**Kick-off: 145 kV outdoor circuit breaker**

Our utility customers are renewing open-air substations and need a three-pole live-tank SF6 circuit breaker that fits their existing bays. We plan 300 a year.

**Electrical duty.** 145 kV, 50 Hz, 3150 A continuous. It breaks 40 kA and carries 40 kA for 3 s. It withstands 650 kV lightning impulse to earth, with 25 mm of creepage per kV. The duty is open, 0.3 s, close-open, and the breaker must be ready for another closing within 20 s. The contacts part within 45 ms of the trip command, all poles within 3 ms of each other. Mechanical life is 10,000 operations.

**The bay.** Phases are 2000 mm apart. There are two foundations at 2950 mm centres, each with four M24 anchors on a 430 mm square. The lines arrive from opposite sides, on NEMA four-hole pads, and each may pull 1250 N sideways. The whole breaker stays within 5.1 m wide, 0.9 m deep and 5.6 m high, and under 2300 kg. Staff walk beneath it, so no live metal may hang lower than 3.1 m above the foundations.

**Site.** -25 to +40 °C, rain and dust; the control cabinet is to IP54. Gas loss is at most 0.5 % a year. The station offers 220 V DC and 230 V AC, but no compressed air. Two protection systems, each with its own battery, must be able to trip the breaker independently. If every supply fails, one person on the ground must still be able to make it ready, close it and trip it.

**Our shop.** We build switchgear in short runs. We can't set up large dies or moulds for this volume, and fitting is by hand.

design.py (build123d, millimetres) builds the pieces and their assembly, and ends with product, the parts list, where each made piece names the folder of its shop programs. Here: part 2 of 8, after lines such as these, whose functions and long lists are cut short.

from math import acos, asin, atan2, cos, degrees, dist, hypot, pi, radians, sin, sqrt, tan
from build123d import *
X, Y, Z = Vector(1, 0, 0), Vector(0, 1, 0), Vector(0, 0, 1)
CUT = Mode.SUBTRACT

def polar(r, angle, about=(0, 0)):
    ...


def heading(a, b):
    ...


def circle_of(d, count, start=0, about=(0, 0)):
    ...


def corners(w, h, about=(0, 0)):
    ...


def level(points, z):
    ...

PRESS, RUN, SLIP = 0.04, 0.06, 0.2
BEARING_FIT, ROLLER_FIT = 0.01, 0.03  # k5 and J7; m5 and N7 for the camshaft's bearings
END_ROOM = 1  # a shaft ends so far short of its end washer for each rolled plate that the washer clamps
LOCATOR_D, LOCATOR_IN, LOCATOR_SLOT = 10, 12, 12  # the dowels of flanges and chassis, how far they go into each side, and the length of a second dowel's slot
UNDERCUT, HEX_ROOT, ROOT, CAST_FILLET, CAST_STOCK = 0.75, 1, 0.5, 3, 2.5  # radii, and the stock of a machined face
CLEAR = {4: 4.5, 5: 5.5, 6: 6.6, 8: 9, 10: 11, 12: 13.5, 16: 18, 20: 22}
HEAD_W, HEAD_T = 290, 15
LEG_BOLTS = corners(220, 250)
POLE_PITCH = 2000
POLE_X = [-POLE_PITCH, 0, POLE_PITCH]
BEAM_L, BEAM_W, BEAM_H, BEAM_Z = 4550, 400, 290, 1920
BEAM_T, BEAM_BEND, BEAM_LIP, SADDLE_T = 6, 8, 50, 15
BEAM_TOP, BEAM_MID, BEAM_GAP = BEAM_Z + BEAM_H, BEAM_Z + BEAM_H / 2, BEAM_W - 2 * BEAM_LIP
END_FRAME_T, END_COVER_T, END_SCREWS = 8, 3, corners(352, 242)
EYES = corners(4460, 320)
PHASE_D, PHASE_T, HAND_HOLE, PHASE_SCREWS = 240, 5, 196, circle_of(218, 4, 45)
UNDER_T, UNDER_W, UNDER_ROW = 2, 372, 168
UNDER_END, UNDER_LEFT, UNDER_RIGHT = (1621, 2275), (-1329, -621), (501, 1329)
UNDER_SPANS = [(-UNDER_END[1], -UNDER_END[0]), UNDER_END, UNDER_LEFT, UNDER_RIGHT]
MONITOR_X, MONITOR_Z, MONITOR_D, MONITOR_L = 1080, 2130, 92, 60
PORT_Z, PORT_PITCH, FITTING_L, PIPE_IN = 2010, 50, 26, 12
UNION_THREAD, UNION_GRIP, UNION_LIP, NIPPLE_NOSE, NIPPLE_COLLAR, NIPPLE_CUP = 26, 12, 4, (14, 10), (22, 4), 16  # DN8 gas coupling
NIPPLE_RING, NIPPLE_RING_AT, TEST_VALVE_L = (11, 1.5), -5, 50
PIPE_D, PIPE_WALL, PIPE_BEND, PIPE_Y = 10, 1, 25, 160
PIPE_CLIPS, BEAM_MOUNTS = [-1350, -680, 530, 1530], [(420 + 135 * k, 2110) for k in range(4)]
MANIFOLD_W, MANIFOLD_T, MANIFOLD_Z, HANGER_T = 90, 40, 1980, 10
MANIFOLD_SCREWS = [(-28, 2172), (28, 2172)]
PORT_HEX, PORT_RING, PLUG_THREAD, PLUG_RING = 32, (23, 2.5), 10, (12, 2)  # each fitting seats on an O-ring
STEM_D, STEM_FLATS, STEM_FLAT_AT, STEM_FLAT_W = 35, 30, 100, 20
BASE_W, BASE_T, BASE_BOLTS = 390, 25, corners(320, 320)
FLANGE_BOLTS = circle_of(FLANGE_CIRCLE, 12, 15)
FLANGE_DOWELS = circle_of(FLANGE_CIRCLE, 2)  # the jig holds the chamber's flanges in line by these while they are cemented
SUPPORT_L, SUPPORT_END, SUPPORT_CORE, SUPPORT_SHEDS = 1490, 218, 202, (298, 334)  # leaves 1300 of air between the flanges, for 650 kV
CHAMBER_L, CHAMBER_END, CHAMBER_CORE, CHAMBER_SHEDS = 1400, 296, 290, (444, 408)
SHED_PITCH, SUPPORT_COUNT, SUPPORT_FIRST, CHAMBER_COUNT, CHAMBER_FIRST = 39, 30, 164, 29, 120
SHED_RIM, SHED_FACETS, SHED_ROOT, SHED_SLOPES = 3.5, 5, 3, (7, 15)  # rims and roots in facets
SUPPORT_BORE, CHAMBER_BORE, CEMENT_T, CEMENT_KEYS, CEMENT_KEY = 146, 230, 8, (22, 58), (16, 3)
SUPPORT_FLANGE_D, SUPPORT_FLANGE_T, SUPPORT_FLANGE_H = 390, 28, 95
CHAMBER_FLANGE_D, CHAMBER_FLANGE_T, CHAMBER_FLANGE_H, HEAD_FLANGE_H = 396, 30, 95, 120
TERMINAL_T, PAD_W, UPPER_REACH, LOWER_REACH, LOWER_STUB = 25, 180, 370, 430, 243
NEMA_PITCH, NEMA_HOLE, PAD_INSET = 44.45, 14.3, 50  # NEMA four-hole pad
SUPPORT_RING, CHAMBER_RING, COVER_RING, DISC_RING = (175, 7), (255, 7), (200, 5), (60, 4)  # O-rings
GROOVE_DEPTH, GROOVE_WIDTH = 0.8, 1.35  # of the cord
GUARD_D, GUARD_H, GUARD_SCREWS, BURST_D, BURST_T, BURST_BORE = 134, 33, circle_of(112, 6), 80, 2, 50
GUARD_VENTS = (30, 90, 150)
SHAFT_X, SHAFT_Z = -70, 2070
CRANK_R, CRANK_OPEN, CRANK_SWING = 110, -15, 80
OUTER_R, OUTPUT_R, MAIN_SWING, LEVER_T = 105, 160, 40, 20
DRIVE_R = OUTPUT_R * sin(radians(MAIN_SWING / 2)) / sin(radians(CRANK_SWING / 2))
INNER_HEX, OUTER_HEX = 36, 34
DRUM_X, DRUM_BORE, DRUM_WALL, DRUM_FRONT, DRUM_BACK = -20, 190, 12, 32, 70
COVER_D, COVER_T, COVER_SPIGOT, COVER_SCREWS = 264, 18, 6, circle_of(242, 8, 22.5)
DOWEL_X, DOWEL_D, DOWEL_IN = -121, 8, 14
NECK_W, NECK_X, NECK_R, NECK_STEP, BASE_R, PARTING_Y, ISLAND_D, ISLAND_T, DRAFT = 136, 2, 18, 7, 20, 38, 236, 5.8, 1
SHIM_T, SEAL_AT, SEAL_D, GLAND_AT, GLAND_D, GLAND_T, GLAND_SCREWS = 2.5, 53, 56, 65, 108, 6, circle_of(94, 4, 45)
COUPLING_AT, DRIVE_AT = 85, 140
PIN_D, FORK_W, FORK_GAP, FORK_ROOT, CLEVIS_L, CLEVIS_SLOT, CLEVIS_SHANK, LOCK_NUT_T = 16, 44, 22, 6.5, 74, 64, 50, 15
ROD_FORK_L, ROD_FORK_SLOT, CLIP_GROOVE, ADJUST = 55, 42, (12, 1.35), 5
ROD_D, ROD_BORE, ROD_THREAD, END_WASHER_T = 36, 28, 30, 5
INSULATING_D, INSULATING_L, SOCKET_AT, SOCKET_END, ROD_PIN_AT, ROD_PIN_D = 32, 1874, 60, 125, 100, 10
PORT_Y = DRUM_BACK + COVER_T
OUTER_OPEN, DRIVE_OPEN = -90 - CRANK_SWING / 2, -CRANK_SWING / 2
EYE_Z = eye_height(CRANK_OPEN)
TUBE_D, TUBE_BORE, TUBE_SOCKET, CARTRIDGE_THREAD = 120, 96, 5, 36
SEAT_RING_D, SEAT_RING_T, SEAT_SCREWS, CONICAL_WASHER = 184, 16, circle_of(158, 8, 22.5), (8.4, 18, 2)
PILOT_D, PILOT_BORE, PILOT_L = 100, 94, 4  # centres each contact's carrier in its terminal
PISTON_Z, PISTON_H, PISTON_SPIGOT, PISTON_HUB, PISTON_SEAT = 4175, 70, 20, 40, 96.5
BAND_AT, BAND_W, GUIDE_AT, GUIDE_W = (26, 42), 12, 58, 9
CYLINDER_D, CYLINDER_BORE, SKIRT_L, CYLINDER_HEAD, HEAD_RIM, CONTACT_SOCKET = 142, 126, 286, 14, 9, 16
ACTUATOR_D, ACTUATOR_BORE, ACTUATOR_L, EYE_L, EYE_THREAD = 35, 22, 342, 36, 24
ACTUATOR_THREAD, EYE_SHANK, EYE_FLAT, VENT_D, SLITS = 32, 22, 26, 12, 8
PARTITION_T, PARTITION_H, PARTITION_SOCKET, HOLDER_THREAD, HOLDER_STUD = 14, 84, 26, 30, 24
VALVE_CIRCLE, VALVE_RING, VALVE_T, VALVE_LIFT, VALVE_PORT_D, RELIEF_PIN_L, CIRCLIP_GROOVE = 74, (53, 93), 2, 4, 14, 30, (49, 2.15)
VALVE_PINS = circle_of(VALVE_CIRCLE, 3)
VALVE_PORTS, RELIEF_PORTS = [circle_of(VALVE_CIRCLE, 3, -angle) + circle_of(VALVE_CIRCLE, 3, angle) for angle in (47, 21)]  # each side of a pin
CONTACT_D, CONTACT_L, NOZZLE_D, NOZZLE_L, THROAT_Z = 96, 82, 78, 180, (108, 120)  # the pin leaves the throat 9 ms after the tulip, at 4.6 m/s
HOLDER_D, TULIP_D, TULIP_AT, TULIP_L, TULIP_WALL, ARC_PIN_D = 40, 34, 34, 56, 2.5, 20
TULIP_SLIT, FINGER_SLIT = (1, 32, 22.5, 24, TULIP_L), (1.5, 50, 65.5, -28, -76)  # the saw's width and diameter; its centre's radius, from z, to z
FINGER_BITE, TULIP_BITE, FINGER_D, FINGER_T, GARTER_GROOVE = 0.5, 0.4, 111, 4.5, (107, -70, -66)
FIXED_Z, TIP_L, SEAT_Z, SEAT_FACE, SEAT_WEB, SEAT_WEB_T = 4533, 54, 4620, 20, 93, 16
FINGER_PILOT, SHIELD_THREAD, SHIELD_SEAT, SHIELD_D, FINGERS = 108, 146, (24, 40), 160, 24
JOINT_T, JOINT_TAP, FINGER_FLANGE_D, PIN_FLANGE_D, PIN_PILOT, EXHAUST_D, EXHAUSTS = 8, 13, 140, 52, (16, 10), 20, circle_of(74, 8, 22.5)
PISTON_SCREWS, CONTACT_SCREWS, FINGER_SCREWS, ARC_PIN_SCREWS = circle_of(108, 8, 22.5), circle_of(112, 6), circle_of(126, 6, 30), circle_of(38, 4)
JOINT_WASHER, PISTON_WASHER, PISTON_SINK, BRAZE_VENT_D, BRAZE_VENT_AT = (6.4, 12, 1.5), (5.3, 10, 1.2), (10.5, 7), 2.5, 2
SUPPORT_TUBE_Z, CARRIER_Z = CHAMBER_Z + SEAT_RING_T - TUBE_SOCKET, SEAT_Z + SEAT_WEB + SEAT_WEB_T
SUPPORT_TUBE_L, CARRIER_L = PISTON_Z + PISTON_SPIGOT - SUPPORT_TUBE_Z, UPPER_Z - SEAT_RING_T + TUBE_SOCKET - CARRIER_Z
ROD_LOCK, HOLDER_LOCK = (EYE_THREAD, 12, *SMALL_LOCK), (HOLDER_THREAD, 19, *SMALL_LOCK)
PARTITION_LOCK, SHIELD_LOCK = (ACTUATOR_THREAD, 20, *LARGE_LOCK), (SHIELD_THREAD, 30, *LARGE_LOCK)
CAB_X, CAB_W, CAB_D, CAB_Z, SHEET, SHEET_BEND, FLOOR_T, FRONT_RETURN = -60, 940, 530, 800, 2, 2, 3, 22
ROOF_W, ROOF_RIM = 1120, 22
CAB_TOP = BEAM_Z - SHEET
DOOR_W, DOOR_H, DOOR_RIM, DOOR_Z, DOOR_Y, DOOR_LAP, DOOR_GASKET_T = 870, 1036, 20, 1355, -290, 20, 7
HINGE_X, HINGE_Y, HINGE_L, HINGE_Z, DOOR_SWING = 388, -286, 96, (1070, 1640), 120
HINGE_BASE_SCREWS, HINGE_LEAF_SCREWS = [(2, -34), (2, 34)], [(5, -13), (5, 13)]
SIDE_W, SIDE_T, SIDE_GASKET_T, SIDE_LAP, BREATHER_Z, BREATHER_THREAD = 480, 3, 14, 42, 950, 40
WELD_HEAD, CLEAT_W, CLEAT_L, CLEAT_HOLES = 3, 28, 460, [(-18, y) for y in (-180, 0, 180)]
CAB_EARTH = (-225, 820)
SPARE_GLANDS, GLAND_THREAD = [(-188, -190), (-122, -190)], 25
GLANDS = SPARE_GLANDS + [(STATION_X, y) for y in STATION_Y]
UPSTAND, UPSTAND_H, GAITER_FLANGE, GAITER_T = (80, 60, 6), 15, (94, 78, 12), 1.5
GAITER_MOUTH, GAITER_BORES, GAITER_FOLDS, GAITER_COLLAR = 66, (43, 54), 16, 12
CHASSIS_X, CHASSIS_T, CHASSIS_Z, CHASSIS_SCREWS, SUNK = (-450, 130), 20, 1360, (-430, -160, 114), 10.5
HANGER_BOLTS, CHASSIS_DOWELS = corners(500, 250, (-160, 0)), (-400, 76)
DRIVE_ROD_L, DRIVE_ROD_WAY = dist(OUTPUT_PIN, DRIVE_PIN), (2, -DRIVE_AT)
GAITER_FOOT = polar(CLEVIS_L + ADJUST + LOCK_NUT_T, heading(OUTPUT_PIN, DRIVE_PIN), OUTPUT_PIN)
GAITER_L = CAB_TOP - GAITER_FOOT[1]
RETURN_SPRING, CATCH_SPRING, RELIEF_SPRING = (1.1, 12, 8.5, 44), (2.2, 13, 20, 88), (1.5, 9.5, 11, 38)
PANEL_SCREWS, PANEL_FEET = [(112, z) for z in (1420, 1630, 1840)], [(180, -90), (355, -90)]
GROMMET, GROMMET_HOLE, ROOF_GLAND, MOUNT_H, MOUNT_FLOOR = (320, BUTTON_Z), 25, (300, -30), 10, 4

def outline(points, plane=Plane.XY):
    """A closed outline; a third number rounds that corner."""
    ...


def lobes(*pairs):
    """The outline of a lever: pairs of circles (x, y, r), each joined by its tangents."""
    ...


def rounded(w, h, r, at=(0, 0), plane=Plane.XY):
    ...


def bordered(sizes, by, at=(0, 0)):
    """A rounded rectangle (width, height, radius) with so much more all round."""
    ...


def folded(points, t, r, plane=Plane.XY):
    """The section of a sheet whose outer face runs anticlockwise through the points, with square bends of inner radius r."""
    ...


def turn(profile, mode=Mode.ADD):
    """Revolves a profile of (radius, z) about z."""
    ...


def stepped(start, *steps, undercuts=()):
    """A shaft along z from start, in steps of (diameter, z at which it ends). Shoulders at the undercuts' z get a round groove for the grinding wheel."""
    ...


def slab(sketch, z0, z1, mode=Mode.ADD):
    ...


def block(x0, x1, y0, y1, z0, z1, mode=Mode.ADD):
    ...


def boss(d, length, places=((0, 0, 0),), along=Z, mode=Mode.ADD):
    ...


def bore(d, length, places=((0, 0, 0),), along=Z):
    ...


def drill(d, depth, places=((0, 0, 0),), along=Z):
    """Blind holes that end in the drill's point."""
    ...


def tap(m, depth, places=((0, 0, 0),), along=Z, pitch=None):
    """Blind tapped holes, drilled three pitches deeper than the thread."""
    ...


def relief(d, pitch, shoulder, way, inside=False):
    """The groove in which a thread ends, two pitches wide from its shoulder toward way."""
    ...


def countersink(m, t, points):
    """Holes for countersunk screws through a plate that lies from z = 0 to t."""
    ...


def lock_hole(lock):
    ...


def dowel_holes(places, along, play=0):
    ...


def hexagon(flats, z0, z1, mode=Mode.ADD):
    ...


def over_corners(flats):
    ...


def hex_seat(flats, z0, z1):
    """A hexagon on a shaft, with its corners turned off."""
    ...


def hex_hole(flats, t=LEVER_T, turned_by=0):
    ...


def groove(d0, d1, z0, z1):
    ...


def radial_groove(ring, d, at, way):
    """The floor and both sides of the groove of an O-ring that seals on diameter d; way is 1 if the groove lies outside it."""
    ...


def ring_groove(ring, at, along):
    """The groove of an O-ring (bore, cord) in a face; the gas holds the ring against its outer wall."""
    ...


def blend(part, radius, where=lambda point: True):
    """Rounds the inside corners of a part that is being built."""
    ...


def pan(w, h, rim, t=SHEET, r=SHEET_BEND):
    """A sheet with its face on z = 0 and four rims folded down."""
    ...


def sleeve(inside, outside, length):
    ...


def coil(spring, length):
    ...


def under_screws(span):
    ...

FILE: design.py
def make_beam():
    y, lip, front_face = BEAM_W / 2, BEAM_GAP / 2, -BEAM_W / 2
    with BuildPart() as part:
        section = folded([(lip, 0), (y, 0), (y, BEAM_H), (-y, BEAM_H), (-y, 0), (-lip, 0)], BEAM_T, BEAM_BEND, Plane.YZ)
        extrude(section, BEAM_L / 2, both=True)
        for x in POLE_X:
            left, right = x + DRUM_X - COVER_D / 2 - 8, x + DRUM_X + COVER_D / 2 + 8
            slab(outline([(left, -165, 70), (right, -165, 70), (right, 125, 45), (left, 125, 45)]), BEAM_H - BEAM_T, BEAM_H, CUT)
        bore(CLEAR[20], BEAM_T, [(x + u, v, BEAM_H) for x in POLE_X for u, v in BASE_BOLTS], -Z)
        bore(CLEAR[16], BEAM_T, level(EYES, BEAM_H), -Z)
        bore(HAND_HOLE, BEAM_T, [(x + SHAFT_X, front_face, SHAFT_Z - BEAM_Z) for x in POLE_X], Y)
        bore(5, BEAM_T, [(x + SHAFT_X + u, front_face, SHAFT_Z - BEAM_Z + v) for x in POLE_X for u, v in PHASE_SCREWS], Y)
        bore(MONITOR_D + 2, BEAM_T, [(MONITOR_X, front_face, MONITOR_Z - BEAM_Z)], Y)
        bore(CLEAR[6], BEAM_T, [(x, y, PORT_Z - BEAM_Z) for x in PIPE_CLIPS], -Y)
        bore(5, BEAM_T, [(x, y, z - BEAM_Z) for x, z in BEAM_MOUNTS], -Y)
        bore(6, BEAM_T, [p for span in UNDER_SPANS for p in under_screws(span)])
        slab(bordered(UPSTAND, 2, DRIVE_ROD_WAY), 0, BEAM_T, CUT)
    return part.part


def make_leg_saddle():
    with BuildPart() as part:
        slab(rounded(HEAD_W, BEAM_GAP, 3), 0, SADDLE_T)
        slab(rounded(150, 180, 25), 0, SADDLE_T, CUT)
        bore(CLEAR[16], SADDLE_T, LEG_BOLTS)
    return part.part


def make_middle_saddle():
    (x0, x1), y = CHASSIS_X, BEAM_GAP / 2
    with BuildPart() as part:
        slab(outline([(x0, -y), (-360, -y), (-360, 105, 25), (50, 105, 25), (50, -y), (x1, -y), (x1, y), (x0, y)]), 0, SADDLE_T)
        bore(CLEAR[16], SADDLE_T, HANGER_BOLTS)
        bore(PORT_RING[0] + 2 * PORT_RING[1], GROOVE_DEPTH * PORT_RING[1], HANGER_BOLTS)  # O-rings keep the roof's water from the bolts
    return part.part


def make_end_frame():
    w, h = BEAM_W - 2 * BEAM_T - SLIP, BEAM_H - 2 * BEAM_T - SLIP
    with BuildPart() as part:
        slab(rounded(w, h, BEAM_BEND), 0, END_FRAME_T)
        slab(rounded(348, 238, 45), 0, END_FRAME_T, CUT)
        bore(8, END_FRAME_T, END_SCREWS)
    return part.part


def make_end_cover():
    with BuildPart() as part:
        slab(rounded(BEAM_W, BEAM_H, BEAM_BEND + BEAM_T), 0, END_COVER_T)
        bore(CLEAR[8], END_COVER_T, END_SCREWS)
    return part.part


def under_cover(span):
    length = span[1] - span[0]
    slab(rounded(length, UNDER_W, 5, (length / 2, 0)), 0, UNDER_T)
    bore(CLEAR[6], UNDER_T, under_screws((0, length)))


def make_outer_bottom_cover():
    with BuildPart() as part:
        under_cover(UNDER_END)
    return part.part


def make_left_bottom_cover():
    with BuildPart() as part:
        under_cover(UNDER_LEFT)
    return part.part


def make_right_bottom_cover():
    with BuildPart() as part:
        under_cover(UNDER_RIGHT)
        bore(38, UNDER_T, [(MONITOR_X - UNDER_RIGHT[0], PORT_Y - MANIFOLD_T / 2)])  # for the filling valve
    return part.part


def make_phase_cover():
    with BuildPart() as part:
        boss(PHASE_D, PHASE_T)
        countersink(5, PHASE_T, PHASE_SCREWS)
    return part.part


# Gas system


def make_manifold_hanger():
    top = BEAM_TOP - BEAM_T
    with BuildPart() as part:
        slab(outline([(-MANIFOLD_W / 2, 0), (-MANIFOLD_W / 2, -52, 8), (MANIFOLD_W / 2, -52, 8), (MANIFOLD_W / 2, 0)]), 0, HANGER_T)
        bore(8, HANGER_T, [(x, z - top) for x, z in MANIFOLD_SCREWS])
    return part.part


def make_manifold():
    """Joins both pipes, the filling valve and the monitor's stem."""
    x, middle, port, stem = MANIFOLD_W / 2, MANIFOLD_T / 2, PORT_Z - MANIFOLD_Z, MONITOR_Z - MANIFOLD_Z
    with BuildPart() as part:
        block(-x, x, 0, 210, 0, MANIFOLD_T)
        tap(20, 14, [(-PORT_PITCH / 2, port), (PORT_PITCH / 2, port)], pitch=1.5)
        tap(20, 14, [(0, stem, MANIFOLD_T)], -Z, 1.5)
        tap(20, 14, [(0, 0, middle)], Y, 1.5)
        drill(14, stem, [(0, 0, middle)], Y)
        drill(6.8, 72, [(x, port, middle + 2)], -X)
        tap(PLUG_THREAD, 10, [(x, port, middle + 2)], -X, 1)
        ring_groove(PORT_RING, (0, stem, MANIFOLD_T), -Z)
        bore(CLEAR[8], MANIFOLD_T, [(u, z - MANIFOLD_Z) for u, z in MANIFOLD_SCREWS])
    return part.part


STEM_L = PORT_Y - MANIFOLD_T + BEAM_W / 2 - MONITOR_L - TEST_VALVE_L


def make_monitor_stem():
    with BuildPart() as part:
        stepped(-12, (20, 0), (STEM_D, STEM_L))
        relief(20, 1.5, 0, -1)
        with Locations((0, 0, STEM_FLAT_AT)), GridLocations(0, STEM_FLATS + STEM_D, 1, 2):
            Box(STEM_D, STEM_D, STEM_FLAT_W, mode=CUT)
        tap(20, 18, [(0, 0, STEM_L)], -Z, 1.5)
        bore(10, STEM_L + 12, [(0, 0, -12)])
    return part.part


def make_density_monitor():
    r, dial = MONITOR_D / 2, MONITOR_L - 8
    with BuildPart() as part:
        turn([(0, -16), (10, -16), (10, 0), (r, 0, 4), (r, MONITOR_L, 2), (r - 5, MONITOR_L), (r - 6, dial), (0, dial)])
        slab(lobes(((0, 0, 5), (14, 26, 1))), dial, dial + 3)
        with Locations((0, 0, dial)), PolarLocations(r - 11, 11, -45, 297):
            Box(7, 1.2, 1, mode=CUT)
        ring_groove(PORT_RING, (0, 0, 0), Z)
    return part.part


def make_test_valve():
    """Its spindle shuts the monitor off from the poles, so that it can be proved through the capped port or unscrewed."""
    port = [(0, 0, 16)]
    with BuildPart() as part:
        boss(20, 12, along=-Z)
        hexagon(PORT_HEX, 0, TEST_VALVE_L)
        boss(20, 40, port, -Y)
        boss(14, 32, port, Y)
        ring_groove(PORT_RING, (0, 0, 0), Z)
        bore(20, 18, [(0, 0, TEST_VALVE_L)], -Z)
        bore(6, TEST_VALVE_L + 12, [(0, 0, -12)])
    return part.part


def make_gas_coupling():
    """The half that stays on the pole or manifold; it shuts when the pipe's nipple is drawn out."""
    with BuildPart() as part:
        stepped(-12, (20, 0), (UNION_THREAD, FITTING_L))
        hexagon(PORT_HEX, 0, 10)
        ring_groove(PORT_RING, (0, 0, 0), Z)
        bore(6, FITTING_L + 12, [(0, 0, -12)])
        bore(NIPPLE_NOSE[0], NIPPLE_NOSE[1] + 1, [(0, 0, FITTING_L)], -Z)
    return part.part


def make_pipe_nipple():
    """Soldered to its pipe on the bench; the O-ring goes on when it is cold."""
    (nose, reach), (collar, t) = NIPPLE_NOSE, NIPPLE_COLLAR
    with BuildPart() as part:
        stepped(-reach, (nose - RUN, 0), (collar, t), (NIPPLE_CUP, t + PIPE_IN))
        groove(nose, *radial_groove(NIPPLE_RING, nose, NIPPLE_RING_AT, -1))
        bore(6, reach + t, [(0, 0, -reach)])
        bore(PIPE_D + 0.1, PIPE_IN, [(0, 0, t)])
    return part.part


def make_union_nut():
    t = NIPPLE_COLLAR[1]
    with BuildPart() as part:
        hexagon(PORT_HEX, -UNION_GRIP, t + UNION_LIP)
        bore(UNION_THREAD, UNION_GRIP + t, [(0, 0, t)], -Z)
        bore(NIPPLE_CUP + 0.5, t + UNION_LIP)
    return part.part


def make_screw_plug(d, length, ring):
    with BuildPart() as part:
        stepped(-length, (d, 0), (ring[0] + 2 * ring[1] + 4, 5))
        hexagon(d / 2, 5 - 0.4 * d, 5, mode=CUT)
        ring_groove(ring, (0, 0, 0), Z)
    return part.part


def make_filling_valve():
    with BuildPart() as part:
        stepped(-12, (20, 0), (26, 44), (34, 68))
        hexagon(PORT_HEX, 0, 14)
        ring_groove(PORT_RING, (0, 0, 0), Z)
        bore(8, 50, [(0, 0, -12)])
    return part.part


PIPE_ENDS = [POLE_X[0] + DRUM_X, POLE_X[1] + DRUM_X, MONITOR_X, POLE_X[2] + DRUM_X]


def gas_pipe(k):
    span, leg = PIPE_ENDS[k + 1] - PIPE_ENDS[k] - PORT_PITCH, PIPE_Y - (PORT_Y + FITTING_L + NIPPLE_COLLAR[1])
    with BuildPart() as part:
        with BuildLine():
            FilletPolyline((0, -leg), (0, 0), (span, 0), (span, -leg), radius=PIPE_BEND)
        with BuildSketch(Plane.XZ.offset(leg)):
            Circle(PIPE_D / 2)
            Circle(PIPE_D / 2 - PIPE_WALL, mode=CUT)
        sweep()
    return part.part


def make_left_gas_pipe():
    return gas_pipe(0)


def make_middle_gas_pipe():
    return gas_pipe(1)


def make_right_gas_pipe():
    return gas_pipe(2)


CLIP_REACH = BEAM_W / 2 - BEAM_T - PIPE_Y


def make_pipe_clip():
    with BuildPart() as part:
        extrude(rounded(CLIP_REACH + 11, 22, 3, ((CLIP_REACH - 11) / 2, 0), Plane.YZ), 9, both=True)
        bore(PIPE_D, 18, [(-9, 0, 0)], X)
        block(-9, 9, -PIPE_D / 2, PIPE_D / 2, 0, 11, CUT)
        bore(6, 12, [(0, CLIP_REACH, 0)], -Y)
    return part.part




SHAFT_BORES = [(80 - BEARING_FIT, DRUM_FRONT + 18), (68, DRUM_FRONT + 19), (42, GLAND_AT)]  # seat of bearing NJ 208, its relief, the shaft's way
COVER_BOSS_H, COVER_TAP, GLAND_TAP = DRUM_BACK - LEVER_T / 2 - SHIM_T, 20, 12


def drawn(size, y):
    """What the draft leaves of a size that stands at the housing's parting."""
    return size - tan(radians(DRAFT)) * abs(y - PARTING_Y)


def housing_section(radius, width):
    """The drum and its neck, on the parting."""
    with BuildSketch(Plane.XZ.offset(-PARTING_Y)) as sketch:
        with Locations((DRUM_X, SHAFT_Z - BEAM_TOP)):
            Circle(radius)
        with Locations((NECK_X, 0)):
            Rectangle(width, BEAM_TOP - SHAFT_Z, align=(Align.CENTER, Align.MAX))
        fillet(sketch.vertices().filter_by(lambda v: SHAFT_Z - BEAM_TOP + 1 < v.Y < -1), 12)
    return sketch.sketch


def housing_body():
    """What hangs in the beam, as it is cast: drafted along y, with stock on the faces for cover and gland."""
    z, wall, back, nose = SHAFT_Z - BEAM_TOP, -DRUM_FRONT - DRUM_WALL, DRUM_BACK + CAST_STOCK, -GLAND_AT - CAST_STOCK
    drum, neck, r = DRUM_BORE / 2 + DRUM_WALL + 1.5, NECK_W + 2 * DRUM_WALL + 3, ISLAND_D / 2 + 1
    gland_boss = [(0, nose), (GLAND_D / 2, nose), (GLAND_D / 2 + 1, -DRUM_FRONT), (0, -DRUM_FRONT)]
    with BuildPart() as part:
        extrude(housing_section(drum, neck), PARTING_Y - wall, taper=DRAFT)
        extrude(housing_section(COVER_D / 2 + 0.5, neck + 2 * NECK_STEP), PARTING_Y - back, taper=DRAFT)
        for end, radius in ((0, 8), (-1, CAST_FILLET)):
            fillet([edge for edge in part.faces().sort_by(Axis.Y)[end].edges() if edge.center().Z < -ISLAND_T], radius)
        revolve(outline(gland_boss, Plane((SHAFT_X, 0, z))), Axis((SHAFT_X, 0, z), Y))
        island = extrude(outline([(-r, 0), *[(y, -drawn(ISLAND_T, y)) for y in (-r, PARTING_Y, r)], (r, 0)], Plane.YZ), r, both=True, mode=Mode.PRIVATE)
        add(island & Cylinder(ISLAND_D / 2, BASE_T, mode=Mode.PRIVATE))
        blend(part, CAST_FILLET)
    return part.part


def drum_room(back, mode):
    centre, r = (DRUM_X, 0, SHAFT_Z - BEAM_TOP), DRUM_BORE / 2
    revolve(outline([(0, back), (0, -DRUM_FRONT), (r, -DRUM_FRONT, CAST_FILLET), (r, back)], Plane(centre)), Axis(centre, Y), mode=mode)


def make_crank_housing():
    """Under the turned base an island stays as cast; it hangs in the beam's opening."""
    z = SHAFT_Z - BEAM_TOP
    with BuildPart() as part:
        add(housing_body())
        slab(rounded(BASE_W, BASE_W, BASE_R), 0, BASE_T)
        bore(COVER_D + 4, CAST_STOCK + CAST_FILLET, [(DRUM_X, DRUM_BACK, z)], Y)
        bore(GLAND_D + 4, CAST_STOCK, [(SHAFT_X, -GLAND_AT, z)], -Y)
        drum_room(DRUM_BACK, CUT)
        slab(rounded(NECK_W, 2 * DRUM_FRONT, NECK_R, (NECK_X, 0)), z, BASE_T, CUT)
        for d, depth in SHAFT_BORES:
            bore(d, depth, [(SHAFT_X, 0, z)], -Y)
        bore(SEAL_D, GLAND_AT - SEAL_AT, [(SHAFT_X, -GLAND_AT, z)], Y)
        tap(5, GLAND_TAP, [(SHAFT_X + u, -GLAND_AT, z + v) for u, v in GLAND_SCREWS], Y)
        tap(10, COVER_TAP, [(DRUM_X + u, DRUM_BACK, z + v) for u, v in COVER_SCREWS], -Y)
        drill(DOWEL_D, DOWEL_IN + 2, [(DRUM_X + DOWEL_X, DRUM_BACK, z)], -Y)
        ring_groove(SUPPORT_RING, (0, 0, BASE_T), -Z)
        ring_groove(COVER_RING, (DRUM_X, DRUM_BACK, z), -Y)
        bore(16, BASE_T, FLANGE_BOLTS)
        bore(CLEAR[20], BASE_T, BASE_BOLTS)
    return part.part


def cover_boss(stock=0):
    centre, top = (SHAFT_X - DRUM_X, 0, 0), COVER_BOSS_H + stock
    profile = [(0, 0), (44.6, 0), (44.6, COVER_SPIGOT), (41.5, COVER_SPIGOT, 3), (40.5, top), (0, top)]
    revolve(outline(profile, Plane(centre, x_dir=X, z_dir=-Y)), Axis(centre, Z))


def make_housing_cover():
    shaft = (SHAFT_X - DRUM_X, 0, COVER_BOSS_H)
    ports = [(side * PORT_PITCH / 2, PORT_Z - SHAFT_Z, -COVER_T) for side in (-1, 1)]
    with BuildPart() as part:
        stepped(-COVER_T, (COVER_D, 0), (DRUM_BORE - 2 * RUN, COVER_SPIGOT))
        cover_boss()
        bore(62 - BEARING_FIT, 16, [shaft], -Z)  # seat of bearing NJ 206
        bore(54, COVER_BOSS_H - COVER_SPIGOT, [shaft], -Z)
        bore(CLEAR[10], COVER_T, COVER_SCREWS, -Z)
        bore(DOWEL_D + SLIP / 2, COVER_T, [(DOWEL_X, 0)], -Z)
        bore(20, COVER_T + COVER_SPIGOT, ports)  # M20 x 1.5
    return part.part


def pole_shaft(end):
    half, lever = LEVER_T / 2, COUPLING_AT - LEVER_T / 2
    with BuildPart() as part:
        stepped(-half - SHIM_T - 16, (30 + BEARING_FIT, half), (48, DRUM_FRONT), (40 + BEARING_FIT, lever))
        chamfer(part.edges().filter_by(GeomType.CIRCLE).sort_by(Axis.Z)[0], 1)
        hex_seat(INNER_HEX, -half, half)
        hex_seat(OUTER_HEX, lever, end)
        tap(12, 24, [(0, 0, end)], -Z)
    return part.part


def make_outer_pole_shaft():
    return pole_shaft(COUPLING_AT + LEVER_T / 2 - END_ROOM)


def make_middle_pole_shaft():
    return pole_shaft(DRIVE_AT + LEVER_T / 2 - 2 * END_ROOM)


def pole_lever(radius, flats, angle):
    with BuildPart() as part:
        slab(lobes(((0, 0, 35), (radius, 0, 20))), 0, LEVER_T)
        hex_hole(flats, turned_by=CRANK_OPEN - angle)
        bore(PIN_D + 2, LEVER_T, [(radius, 0)])
    return part.part


def make_inner_lever():
    return pole_lever(CRANK_R, INNER_HEX, CRANK_OPEN)


def make_outer_lever():
    return pole_lever(OUTER_R, OUTER_HEX, OUTER_OPEN)


def make_transition_lever():
    return pole_lever(DRIVE_R, OUTER_HEX, DRIVE_OPEN)


def make_lever_spacer():
    return sleeve(over_corners(OUTER_HEX) + 0.5, 50, DRIVE_AT - COUPLING_AT - LEVER_T)


def make_end_washer():
    return sleeve(CLEAR[12], 56, END_WASHER_T)


def make_seal_gland():
    with BuildPart() as part:
        boss(GLAND_D, GLAND_T)
        bore(41, GLAND_T)
        countersink(5, GLAND_T, GLAND_SCREWS)
    return part.part


def fork_slot(reach):
    return rounded(FORK_GAP, 2 * reach, FORK_ROOT, plane=Plane.YZ)


def fork(length, slot):
    """A square fork along z, with its pin along y at the origin."""
    half = FORK_W / 2
    block(-half, half, -half, half, 0, length)
    boss(FORK_W, FORK_W, [(0, -half, 0)], Y)
    extrude(fork_slot(slot), half, both=True, mode=CUT)
    bore(PIN_D, FORK_W, [(0, -half, 0)], Y)


def make_clevis():
    with BuildPart() as part:
        fork(CLEVIS_L, CLEVIS_SLOT)
        boss(ROD_THREAD, CLEVIS_SHANK, [(0, 0, CLEVIS_L)])
    return part.part


def make_double_clevis():
    half = FORK_W / 2
    with BuildPart() as part:
        boss(ROD_THREAD, 2 * (CLEVIS_L + CLEVIS_SHANK), [(0, 0, -CLEVIS_L - CLEVIS_SHANK)])
        block(-half, half, -half, half, -CLEVIS_L, CLEVIS_L)
        extrude(fork_slot(CLEVIS_SLOT), half, both=True, mode=CUT)
        bore(PIN_D, FORK_W, [(0, -half, 0)], Y)
    return part.part


def make_clevis_pin():
    half, d = FORK_W / 2, PIN_D - RUN
    with BuildPart() as part:
        stepped(-half - 3, (22, -half), (d, half + SLIP), (CLIP_GROOVE[0], half + SLIP + CLIP_GROOVE[1]), (d, half + 5))
        chamfer(part.edges().filter_by(GeomType.CIRCLE).sort_by(Axis.Z)[-1], 1)
    return part.part


def rod_tube_length(centres):
    return centres - 2 * (CLEVIS_L + ADJUST + LOCK_NUT_T)


def rod_tube(centres):
    with BuildPart() as part:
        add(sleeve(ROD_BORE, ROD_D, rod_tube_length(centres)))
        bore(ROD_THREAD, CLEVIS_SHANK)
        bore(ROD_THREAD, CLEVIS_SHANK, [(0, 0, rod_tube_length(centres))], -Z)
    return part.part


def make_coupling_rod():
    return rod_tube(POLE_PITCH)


def make_drive_rod():
    return rod_tube(DRIVE_ROD_L)


def make_rod_fork():
    with BuildPart() as part:
        fork(ROD_FORK_L, ROD_FORK_SLOT)
        turn([(0, ROD_FORK_L), (21, ROD_FORK_L), (21, SOCKET_END, 4), (0, SOCKET_END)])
        bore(INSULATING_D + SLIP, SOCKET_END - SOCKET_AT, [(0, 0, SOCKET_AT)])
        bore(ROD_PIN_D, FORK_W, [(0, -FORK_W / 2, ROD_PIN_AT)], Y)
    return part.part


def make_insulating_rod():
    with BuildPart() as part:
        boss(INSULATING_D, INSULATING_L - 2 * SOCKET_AT)
        bore(ROD_PIN_D + SLIP / 2, INSULATING_D, [(0, -INSULATING_D / 2, z - SOCKET_AT) for z in (ROD_PIN_AT, INSULATING_L - ROD_PIN_AT)], Y)
    return part.part


# Columns


def porcelain(length, inside, end, core, sheds, first, count):
    """A hollow insulator with drooping sheds of two sizes in turn; first is the height of the lowest shed's rim."""
    under, over = SHED_SLOPES
    profile = [(inside / 2, length), (inside / 2, 0), (end / 2, 0)]
    for k in range(count):
        centre = (sheds[k % 2] / 2 - SHED_RIM, first + k * SHED_PITCH)
        rim = [polar(SHED_RIM, -90 - under + (180 + under - over) * n / SHED_FACETS, centre) for n in range(SHED_FACETS + 1)]
        below, above = (end if k == 0 else core) / 2, (end if k == count - 1 else core) / 2
        low, high = [z + (r - wall) * tan(radians(slope)) for (r, z), wall, slope in ((rim[0], below, under), (rim[-1], above, over))]
        profile += [(below, low - SHED_ROOT), polar(SHED_ROOT, -under, (below, low)), *rim, polar(SHED_ROOT, -over, (above, high)), (above, high + SHED_ROOT)]
    with BuildPart() as part:
        turn(profile + [(end / 2, length)])
    return part.part


def make_support_porcelain():
    return porcelain(SUPPORT_L, SUPPORT_BORE, SUPPORT_END, SUPPORT_CORE, SUPPORT_SHEDS, SUPPORT_FIRST, SUPPORT_COUNT)


def make_chamber_porcelain():
    return porcelain(CHAMBER_L, CHAMBER_BORE, CHAMBER_END, CHAMBER_CORE, CHAMBER_SHEDS, CHAMBER_FIRST, CHAMBER_COUNT)


def socket_wall(end, h):
    """A flange's bore about the porcelain's end, with the grooves that key the cement."""
    r, (width, depth) = end / 2 + CEMENT_T, CEMENT_KEY
    return [(r, 0), *[p for z in CEMENT_KEYS for p in ((r, z), (r + depth, z + depth), (r + depth, z + width - depth), (r, z + width))], (r, h)]


def cement(end, h):
    with BuildPart() as part:
        turn([(end / 2, h), (end / 2, 0), *socket_wall(end, h)])
    return part.part


def make_support_cement():
    return cement(SUPPORT_END, SUPPORT_FLANGE_H)


def make_chamber_cement():
    return cement(CHAMBER_END, CHAMBER_FLANGE_H)


def make_head_cement():
    return cement(CHAMBER_END, HEAD_FLANGE_H)


def make_support_flange():
    r, t, h = SUPPORT_FLANGE_D / 2, SUPPORT_FLANGE_T, SUPPORT_FLANGE_H
    with BuildPart() as part:
        turn([(r, 0), (r - 1, t), (137, t, 16), (132, h, 4), *socket_wall(SUPPORT_END, h)[::-1]])
        bore(CLEAR[16], t, FLANGE_BOLTS)
    return part.part


def ribbed_flange(h):
    """A socket with a tapered boss for each bolt."""
    r, t = CHAMBER_FLANGE_D / 2, CHAMBER_FLANGE_T
    with BuildPart() as rib:
        turn([(0, t - 5), (-19, t - 5), (-14, h - 6, 6), (0, h - 6)])
    with BuildPart() as part:
        turn([(0, 0), (r, 0), (r - 1, t), (180, t), (176, h), (0, h)])
        with Locations(*[Pos(*p) * Rot(0, 0, heading((0, 0), p)) for p in FLANGE_BOLTS]):
            add(rib.part)
        blend(part, 3)
        turn([(0, h), (0, 0), *socket_wall(CHAMBER_END, h)], CUT)
        tap(16, 32, FLANGE_BOLTS)
        dowel_holes(FLANGE_DOWELS, Z)
    return part.part


def make_chamber_flange():
    return ribbed_flange(CHAMBER_FLANGE_H)


def make_head_flange():
    return ribbed_flange(HEAD_FLANGE_H)


def pad_holes(y):
    """NEMA four-hole pad."""
    return corners(NEMA_PITCH, NEMA_PITCH, (0, y))


def make_lower_terminal():
    with BuildPart() as part:
        boss(CHAMBER_FLANGE_D, TERMINAL_T)
        slab(rounded(PAD_W, LOWER_REACH + LOWER_STUB, 10, (0, (LOWER_REACH - LOWER_STUB) / 2)), 0, TERMINAL_T)
        fillet([e for e in part.edges().filter_by(Axis.Z) if 150 < abs(e.center().Y) < 200], 20)
        bore(PILOT_D, TERMINAL_T)
        bore(LOCATOR_D + SLIP / 4, LOCATOR_IN + 2, level(FLANGE_DOWELS, TERMINAL_T), -Z)
        bore(CLEAR[16], TERMINAL_T, FLANGE_BOLTS)
        bore(NEMA_HOLE, TERMINAL_T, pad_holes(LOWER_REACH - PAD_INSET))
        ring_groove(SUPPORT_RING, (0, 0, 0), Z)
        ring_groove(CHAMBER_RING, (0, 0, TERMINAL_T), -Z)
        tap(8, 14, level(SEAT_SCREWS, TERMINAL_T), -Z)
    return part.part


def make_upper_terminal():
    """The lid of the pole, drawn out into the pad."""
    side = [(PAD_W / 2, -UPPER_REACH, 10), (PAD_W / 2, -250, 60), polar(CHAMBER_FLANGE_D / 2, -30)]
    with BuildPart() as part:
        boss(CHAMBER_FLANGE_D, TERMINAL_T)
        slab(outline(side + [(-p[0], *p[1:]) for p in side[::-1]]), 0, TERMINAL_T)
        bore(PILOT_D, 2 * PILOT_L)
        dowel_holes(FLANGE_DOWELS, Z, SLIP / 4)
        bore(BURST_BORE, TERMINAL_T)
        bore(CLEAR[16], TERMINAL_T, FLANGE_BOLTS)
        bore(NEMA_HOLE, TERMINAL_T, pad_holes(PAD_INSET - UPPER_REACH))
        ring_groove(CHAMBER_RING, (0, 0, 0), Z)
        ring_groove(DISC_RING, (0, 0, TERMINAL_T), -Z)
        tap(8, 14, SEAT_SCREWS)
        tap(8, 14, level(GUARD_SCREWS, TERMINAL_T), -Z)
    return part.part


def make_disc_guard():
    """Clamps the rupture disc, and leads its blast to the rear."""
    with BuildPart() as part:
        turn([(BURST_D / 2 + SLIP, 0), (GUARD_D / 2, 0), (GUARD_D / 2, GUARD_H, 4), (0, GUARD_H), (0, GUARD_H - 5),
              (BURST_BORE / 2 + 2, GUARD_H - 5), (BURST_BORE / 2 + 2, BURST_T), (BURST_D / 2 + SLIP, BURST_T)])
        for angle in GUARD_VENTS:
            bore(20, GUARD_D, [(0, 0, 16)], Vector(*polar(1, angle)))
        bore(CLEAR[8], GUARD_H, GUARD_SCREWS)
    return part.part


def make_rupture_disc():
    with BuildPart() as part:
        boss(BURST_D, BURST_T)
        bore(BURST_BORE, BURST_T - 0.5)
    return part.part


# Interrupter


def seat_ring():
    """Its face and pilot are cut true to the tube after welding."""
    stepped(-PILOT_L, (PILOT_D - RUN, 0), (SEAT_RING_D, SEAT_RING_T))
    bore(PILOT_BORE, PILOT_L, along=-Z)
    bore(TUBE_D + SLIP, TUBE_SOCKET, [(0, 0, SEAT_RING_T)], -Z)
    bore(CLEAR[8], SEAT_RING_T, SEAT_SCREWS)


def make_support_foot():
    with BuildPart() as part:
        seat_ring()
        bore(PILOT_BORE, SEAT_RING_T)
    return part.part


def make_support_tube():
    with BuildPart() as part:
        add(sleeve(TUBE_BORE, TUBE_D, SUPPORT_TUBE_L))
        bore(PISTON_SEAT, PISTON_SPIGOT + 4, [(0, 0, SUPPORT_TUBE_L)], -Z)
        bore(56, TUBE_D, [(0, -TUBE_D / 2, round(EYE_Z) - SUPPORT_TUBE_Z)], Y)  # the way in for the pin
        bore(30, TUBE_D, [(-TUBE_D / 2, 0, z) for z in (70, 240)], X)
        tap(5, JOINT_TAP, level(PISTON_SCREWS, SUPPORT_TUBE_L), -Z)
    return part.part

def make_piston():
    stop = -VALVE_T - VALVE_LIFT
    grooves = [(z, BAND_W, 1) for z in BAND_AT] + [(GUIDE_AT, GUIDE_W, 1.5)]
    with BuildPart() as part:
        stepped(-PISTON_HUB, (52, 0), (PISTON_SEAT - SLIP / 2, PISTON_SPIGOT), (CYLINDER_BORE - 1, PISTON_H))
        for z, width, depth in grooves:
            groove(CYLINDER_BORE - 2 * depth, CYLINDER_BORE, z, z + width)
        groove(CIRCLIP_GROOVE[0], 52, stop - CIRCLIP_GROOVE[1], stop)  # for circlip DIN 471 52 x 2
        bore(ACTUATOR_D + 2, PISTON_H + PISTON_HUB, [(0, 0, -PISTON_HUB)])
        bore(ACTUATOR_D + 4, 20, [(0, 0, -PISTON_HUB)])
        bore(ACTUATOR_D + 4, 20, [(0, 0, PISTON_H)], -Z)
        bore(VALVE_PORT_D, PISTON_H, VALVE_PORTS + RELIEF_PORTS)
        tap(5, 12, VALVE_PINS)
        tap(5, 12, level(VALVE_PINS, PISTON_H), -Z)
        bore(CLEAR[5], PISTON_H, PISTON_SCREWS)
        bore(*PISTON_SINK, level(PISTON_SCREWS, PISTON_H), -Z)
    return part.part


def valve_plate(open_ports):
    with BuildPart() as part:
        add(sleeve(*VALVE_RING, VALVE_T))
        bore(6.3, VALVE_T, VALVE_PINS)
        bore(VALVE_PORT_D, VALVE_T, open_ports)
    return part.part


def make_check_valve_plate():
    return valve_plate(RELIEF_PORTS)


def make_relief_valve_plate():
    return valve_plate(VALVE_PORTS)


def make_relief_spring():
    return coil(RELIEF_SPRING, RELIEF_PIN_L - VALVE_T)


def make_rod_eye():
    """Its point turns the exhaust out through the rod's vents."""
    r, thread, end = ACTUATOR_D / 2 - 0.5, EYE_THREAD / 2, EYE_L + EYE_SHANK
    with BuildPart() as part:
        turn([(0, -20), (r, -20, 5), (r, EYE_L), (thread, EYE_L), (thread, end), (10, end), (10, end + 10), (2, end + 18), (0, end + 18)])
        relief(EYE_THREAD, 2, EYE_L, 1)
        for y in (-r - LEVER_T / 2, LEVER_T / 2):
            block(-r, r, y, y + r, -20, EYE_FLAT, CUT)
        bore(PIN_D + 2, LEVER_T, [(0, -LEVER_T / 2, 0)], Y)
    return part.part


def make_actuating_rod():
    with BuildPart() as part:
        stepped(0, (ACTUATOR_D - RUN, ACTUATOR_L - PARTITION_SOCKET), (ACTUATOR_THREAD, ACTUATOR_L))
        relief(ACTUATOR_THREAD, 1.5, ACTUATOR_L - PARTITION_SOCKET, 1)
        bore(ACTUATOR_BORE, ACTUATOR_L)
        bore(EYE_THREAD, EYE_SHANK + 4)
        bore(VENT_D, ACTUATOR_D, [(-ACTUATOR_D / 2, 0, 40)], X)
        bore(VENT_D, ACTUATOR_D, [(0, -ACTUATOR_D / 2, 40)], Y)
        lock_hole(ROD_LOCK)
    return part.part


def make_partition():
    """Divides the puffer chamber from the heating chamber."""
    top = PARTITION_H + CYLINDER_HEAD + HOLDER_STUD
    with BuildPart() as part:
        stepped(0, (CYLINDER_BORE - SLIP, PARTITION_T), (46, PARTITION_H), (HOLDER_THREAD, top))
        bore(ACTUATOR_BORE, top)
        bore(ACTUATOR_THREAD, PARTITION_SOCKET + 1)
        relief(ACTUATOR_THREAD, 1.5, PARTITION_SOCKET + 1, -1, inside=True)
        bore(VALVE_PORT_D, PARTITION_T, VALVE_PORTS)
        bore(5, PARTITION_T, VALVE_PINS)
        lock_hole(PARTITION_LOCK)
    return part.part


def make_puffer_cylinder():
    outside, inside, bottom = CYLINDER_D / 2, CYLINDER_BORE / 2, -CYLINDER_HEAD - SKIRT_L
    with BuildPart() as part:
        turn([(inside, -HEAD_RIM), (inside, bottom + 4), (inside + 1.5, bottom), (outside, bottom, 4), (outside, -HEAD_RIM)])
    return part.part


def make_cylinder_head():
    """Welded to the cylinder all round; its rim centres the moving contact, and screens the screws' heads."""
    outside, inside, spigot = CYLINDER_D / 2, CYLINDER_BORE / 2, (CYLINDER_BORE - RUN) / 2
    with BuildPart() as part:
        turn([(0, 0), (0, -CYLINDER_HEAD), (spigot, -CYLINDER_HEAD), (spigot, -HEAD_RIM), (outside, -HEAD_RIM), (outside, CONTACT_SOCKET, 6),
              (inside, CONTACT_SOCKET), (inside, 0)])
        bore(HOLDER_THREAD + SLIP, CYLINDER_HEAD, along=-Z)
        bore(8, CYLINDER_HEAD, circle_of(58, 12), -Z)
        bore(6, CYLINDER_HEAD, CONTACT_SCREWS, -Z)
    return part.part


def make_tulip_holder():
    with BuildPart() as part:
        add(sleeve(26, HOLDER_D, TULIP_AT + 8))
        bore(HOLDER_THREAD, TULIP_AT - 6)
        relief(HOLDER_THREAD, 1.5, TULIP_AT - 6, -1, inside=True)
        bore(TULIP_D + 0.1, 8, [(0, 0, TULIP_AT)])
        lock_hole(HOLDER_LOCK)
    return part.part


def slits(count, width, saw, radius, root, out):
    with BuildPart() as kerf:
        with BuildSketch(Plane.XZ), Locations((radius, (root + out) / 2)):
            SlotCenterToCenter(abs(out - root), saw, rotation=90)
        extrude(amount=width / 2, both=True)
    with PolarLocations(0, count):
        add(kerf.part, mode=CUT)


def make_arcing_tulip():
    lip, outside, inside = ARC_PIN_D / 2 - TULIP_BITE, TULIP_D / 2, TULIP_D / 2 - TULIP_WALL
    with BuildPart() as part:
        turn([(inside, 0), (outside, 0), (outside, TULIP_L, 3), (lip, TULIP_L, 3), (lip, TULIP_L - 10), (inside, TULIP_L - 15)])
        slits(SLITS, *TULIP_SLIT)
    return part.part


def make_auxiliary_nozzle():
    lip, top = TULIP_AT + TULIP_L + 3, THROAT_Z[0] - 8
    with BuildPart() as part:
        turn([(HOLDER_D / 2, 0), (24.5, 0), (24.5, top, 8), (11, top, 2), (11, lip), (19.25, lip), (19.25, TULIP_AT + 12), (HOLDER_D / 2, TULIP_AT + 12)])
        relief(HOLDER_D, 1.5, TULIP_AT + 12, -1, inside=True)
    return part.part


def make_main_nozzle():
    r, throat, (start, end) = NOZZLE_D / 2, ARC_PIN_D / 2 + 0.5, THROAT_Z
    with BuildPart() as part:
        turn([(33, 0), (r + 4, 0), (r + 4, 6), (r, 6), (r, NOZZLE_L, 3), (33, NOZZLE_L), (throat, end, 20),
              (throat, start + 1.2), (throat + 2, start), (33, start, 14)])
    return part.part


def make_moving_contact():
    r, outside, flange = (NOZZLE_D + SLIP) / 2, CONTACT_D / 2, (CYLINDER_BORE - 2 * RUN) / 2
    with BuildPart() as part:
        turn([(r + 4, 0), (flange, 0), (flange, JOINT_T), (outside, JOINT_T, 1.5), (outside, CONTACT_L, 6), (r, CONTACT_L, 2), (r, 6), (r + 4, 6)])
        bore(CLEAR[6], JOINT_T, CONTACT_SCREWS)
    return part.part


def make_finger_ring():
    lip, inside, outside = CONTACT_D / 2 - FINGER_BITE, FINGER_D / 2 - FINGER_T, FINGER_D / 2
    flange, pilot, under, top = FINGER_FLANGE_D / 2, (FINGER_PILOT - 2 * RUN) / 2, SEAT_FACE - JOINT_T, SEAT_FACE + PILOT_L
    with BuildPart() as part:
        turn([(lip, -76, 4), (outside, -76, 3), (outside, under), (flange, under), (flange, SEAT_FACE), (pilot, SEAT_FACE), (pilot, top),
              (inside, top), (inside, -58), (lip, -63)])
        groove(FINGER_FLANGE_D, *GARTER_GROOVE)
        bore(CLEAR[6], JOINT_T, level(FINGER_SCREWS, under))
        slits(FINGERS, *FINGER_SLIT)
    return part.part


def make_garter_spring():
    d, z0, z1 = GARTER_GROOVE
    with BuildPart() as part:
        with Locations((0, 0, (z0 + z1) / 2)):
            Torus((d + z1 - z0) / 2, (z1 - z0) / 2)
    return part.part


def make_contact_shield():
    nose, r = FIXED_Z - SEAT_Z, SHIELD_D / 2
    with BuildPart() as part:
        turn([(52, nose, 3), (r, nose, 16), (r, SHIELD_SEAT[1]), (SHIELD_THREAD / 2, SHIELD_SEAT[1]), (SHIELD_THREAD / 2, SHIELD_SEAT[0] - 4),
              (SHIELD_THREAD / 2 - 1, SHIELD_SEAT[0] - 4), (SHIELD_THREAD / 2 - 1, -4), (66, -4), (66, nose + 8), (52, nose + 8, 3)])
        lock_hole(SHIELD_LOCK)
    return part.part


def make_contact_seat():
    web, top, hole = SEAT_WEB + SEAT_WEB_T, SEAT_WEB + SEAT_WEB_T + TUBE_SOCKET, PIN_PILOT[0] / 2
    socket, inside, (start, shoulder) = (TUBE_D + SLIP) / 2, TUBE_BORE / 2, SHIELD_SEAT
    pilot, floor, flange = FINGER_PILOT / 2, SEAT_FACE + PILOT_L + 1, FINGER_FLANGE_D / 2
    with BuildPart() as part:
        turn([(pilot, SEAT_FACE), (flange, SEAT_FACE), (SHIELD_THREAD / 2, start), (SHIELD_THREAD / 2, shoulder), (SHIELD_D / 2, shoulder),
              (SHIELD_D / 2, 50, 10), (70, 66, 10), (70, top, 3), (socket, top), (socket, web), (hole, web), (hole, SEAT_WEB),
              (inside, SEAT_WEB), (inside, floor), (pilot, floor)])
        relief(SHIELD_THREAD, 2, shoulder, -1)
        bore(EXHAUST_D, SEAT_WEB_T, level(EXHAUSTS, SEAT_WEB))
        bore(6, SEAT_WEB_T, level(ARC_PIN_SCREWS, SEAT_WEB))
        tap(6, JOINT_TAP, level(FINGER_SCREWS, SEAT_FACE))
    return part.part


PIN_STEM_L = SEAT_Z + SEAT_WEB - FIXED_Z - TIP_L


def make_arcing_pin():
    with BuildPart() as part:
        stepped(-12, (12, 0), (ARC_PIN_D, PIN_STEM_L - JOINT_T), (PIN_FLANGE_D, PIN_STEM_L), (PIN_PILOT[0] - RUN, PIN_STEM_L + PIN_PILOT[1]))
        bore(CLEAR[6], JOINT_T, level(ARC_PIN_SCREWS, PIN_STEM_L), -Z)
        drill(BRAZE_VENT_D, 12 + BRAZE_VENT_AT + BRAZE_VENT_D, [(0, 0, -12)])  # lets the air out of the tip's socket while it is brazed
        bore(BRAZE_VENT_D, ARC_PIN_D, [(-ARC_PIN_D / 2, 0, BRAZE_VENT_AT)], X)
    return part.part


def make_arcing_tip():
    with BuildPart() as part:
        turn([(0, 0), (ARC_PIN_D / 2, 0, 8), (ARC_PIN_D / 2, TIP_L), (0, TIP_L)])
        bore(12.1, 12.5, [(0, 0, TIP_L)], -Z)
    return part.part


def make_carrier_tube():
    with BuildPart() as part:
        add(sleeve(TUBE_BORE, TUBE_D, CARRIER_L))
        bore(40, TUBE_D, [(-TUBE_D / 2, 0, z) for z in (160, 300)], X)
        bore(40, TUBE_D, [(0, -TUBE_D / 2, z) for z in (230, 370)], Y)
    return part.part


def make_carrier_flange():
    with BuildPart() as part:
        seat_ring()
        bore(20, SEAT_RING_T, circle_of(73, 6))
        bore(CARTRIDGE_THREAD, SEAT_RING_T)
    return part.part


def make_adsorbent_cartridge():
    with BuildPart() as part:
        stepped(-2, (40, 0), (CARTRIDGE_THREAD, 13), (34, 320))
        hexagon(12, -2, 6, mode=CUT)
    return part.part


# Cabinet; shell and front stand on their lower edge

CAB_H = CAB_TOP - CAB_Z


def make_cabinet_shell():
    x, y = CAB_W / 2, CAB_D / 2
    with BuildPart() as part:
        slab(folded([(x, FRONT_RETURN - y), (x, y), (-x, y), (-x, FRONT_RETURN - y)], SHEET, SHEET_BEND), 0, CAB_H)
        opening = rounded(SIDE_W - 2 * SIDE_LAP, DOOR_H - 2 * SIDE_LAP, 20, (0, DOOR_Z - CAB_Z), Plane.YZ)
        extrude(opening, x, both=True, mode=CUT)
        bore(CLEAR[12], SHEET, [(-x, CAB_EARTH[0], CAB_EARTH[1] - CAB_Z)], X)
    return part.part


def make_cabinet_front():
    x = CAB_W / 2
    with BuildPart() as part:
        slab(folded([(-x, FRONT_RETURN), (-x, 0), (x, 0), (x, FRONT_RETURN)], SHEET, SHEET_BEND), 0, CAB_H)
        opening = rounded(DOOR_W - 2 * DOOR_LAP, DOOR_H - 2 * DOOR_LAP, 10, (0, DOOR_Z - CAB_Z), Plane.XZ)
        extrude(opening, SHEET, both=True, mode=CUT)
        bore(CLEAR[5], SHEET, [(HINGE_X - CAB_X + u, 0, z - CAB_Z + v) for z in HINGE_Z for u, v in HINGE_BASE_SCREWS], Y)
    return part.part


def make_cabinet_floor():
    with BuildPart() as part:
        slab(rounded(CAB_W - 2 * SHEET, CAB_D - 2 * SHEET, SHEET_BEND), 0, FLOOR_T)
        bore(GLAND_THREAD + 0.3, FLOOR_T, [(x - CAB_X, y) for x, y in GLANDS])  # gland hole M25
        bore(CLEAR[8], FLOOR_T, [(x - CAB_X, y) for x, y in PANEL_FEET])
    return part.part


def make_cabinet_roof():
    with BuildPart() as part:
        pan(ROOF_W, CAB_D + 2 * (SHEET + SHEET_BEND), ROOF_RIM)
        bore(CLEAR[16], SHEET, [(x - CAB_X, y) for x, y in HANGER_BOLTS], -Z)
        slab(Pos(-CAB_X, 0) * bordered(UPSTAND, -SHEET, DRIVE_ROD_WAY), -SHEET, 0, CUT)
        bore(GLAND_THREAD + 0.3, SHEET, [(ROOF_GLAND[0] - CAB_X, ROOF_GLAND[1])], -Z)
    return part.part


def make_roof_upstand():
    """Welded all round, it keeps the roof's water from the drive rod's opening."""
    with BuildPart() as part:
        slab(rounded(*UPSTAND), 0, UPSTAND_H)
        slab(bordered(UPSTAND, -SHEET), 0, UPSTAND_H, CUT)
    return part.part


def make_rod_gaiter():
    """A bellows from the roof down to the drive rod's lock nut; it folds up as the rod rises, and follows its sway."""
    collar_top = GAITER_COLLAR - GAITER_L
    flank = (-CHASSIS_T - collar_top) / (2 * GAITER_FOLDS)
    folds = [(GAITER_BORES[k % 2] / 2, -CHASSIS_T - k * flank) for k in range(2 * GAITER_FOLDS)]
    inside = [(GAITER_MOUTH / 2, 0), (GAITER_MOUTH / 2, -GAITER_T), *folds, (ROD_D / 2, collar_top), (ROD_D / 2, -GAITER_L)]
    with BuildPart() as part:
        slab(rounded(*GAITER_FLANGE, (DRIVE_ROD_WAY[0] - GAITER_FOOT[0], 0)), -GAITER_T, 0)
        bore(GAITER_MOUTH, GAITER_T, along=-Z)
        turn([*inside, *[(r + GAITER_T, z) for r, z in reversed(inside)]])
    return part.part


def make_roof_cleat():
    with BuildPart() as part:
        extrude(folded([(0, -CLEAT_W), (0, 0), (-CLEAT_W, 0)], FLOOR_T, 4, Plane.XZ), CLEAT_L / 2, both=True)
        bore(CLEAR[8], FLOOR_T, CLEAT_HOLES, -Z)
    return part.part
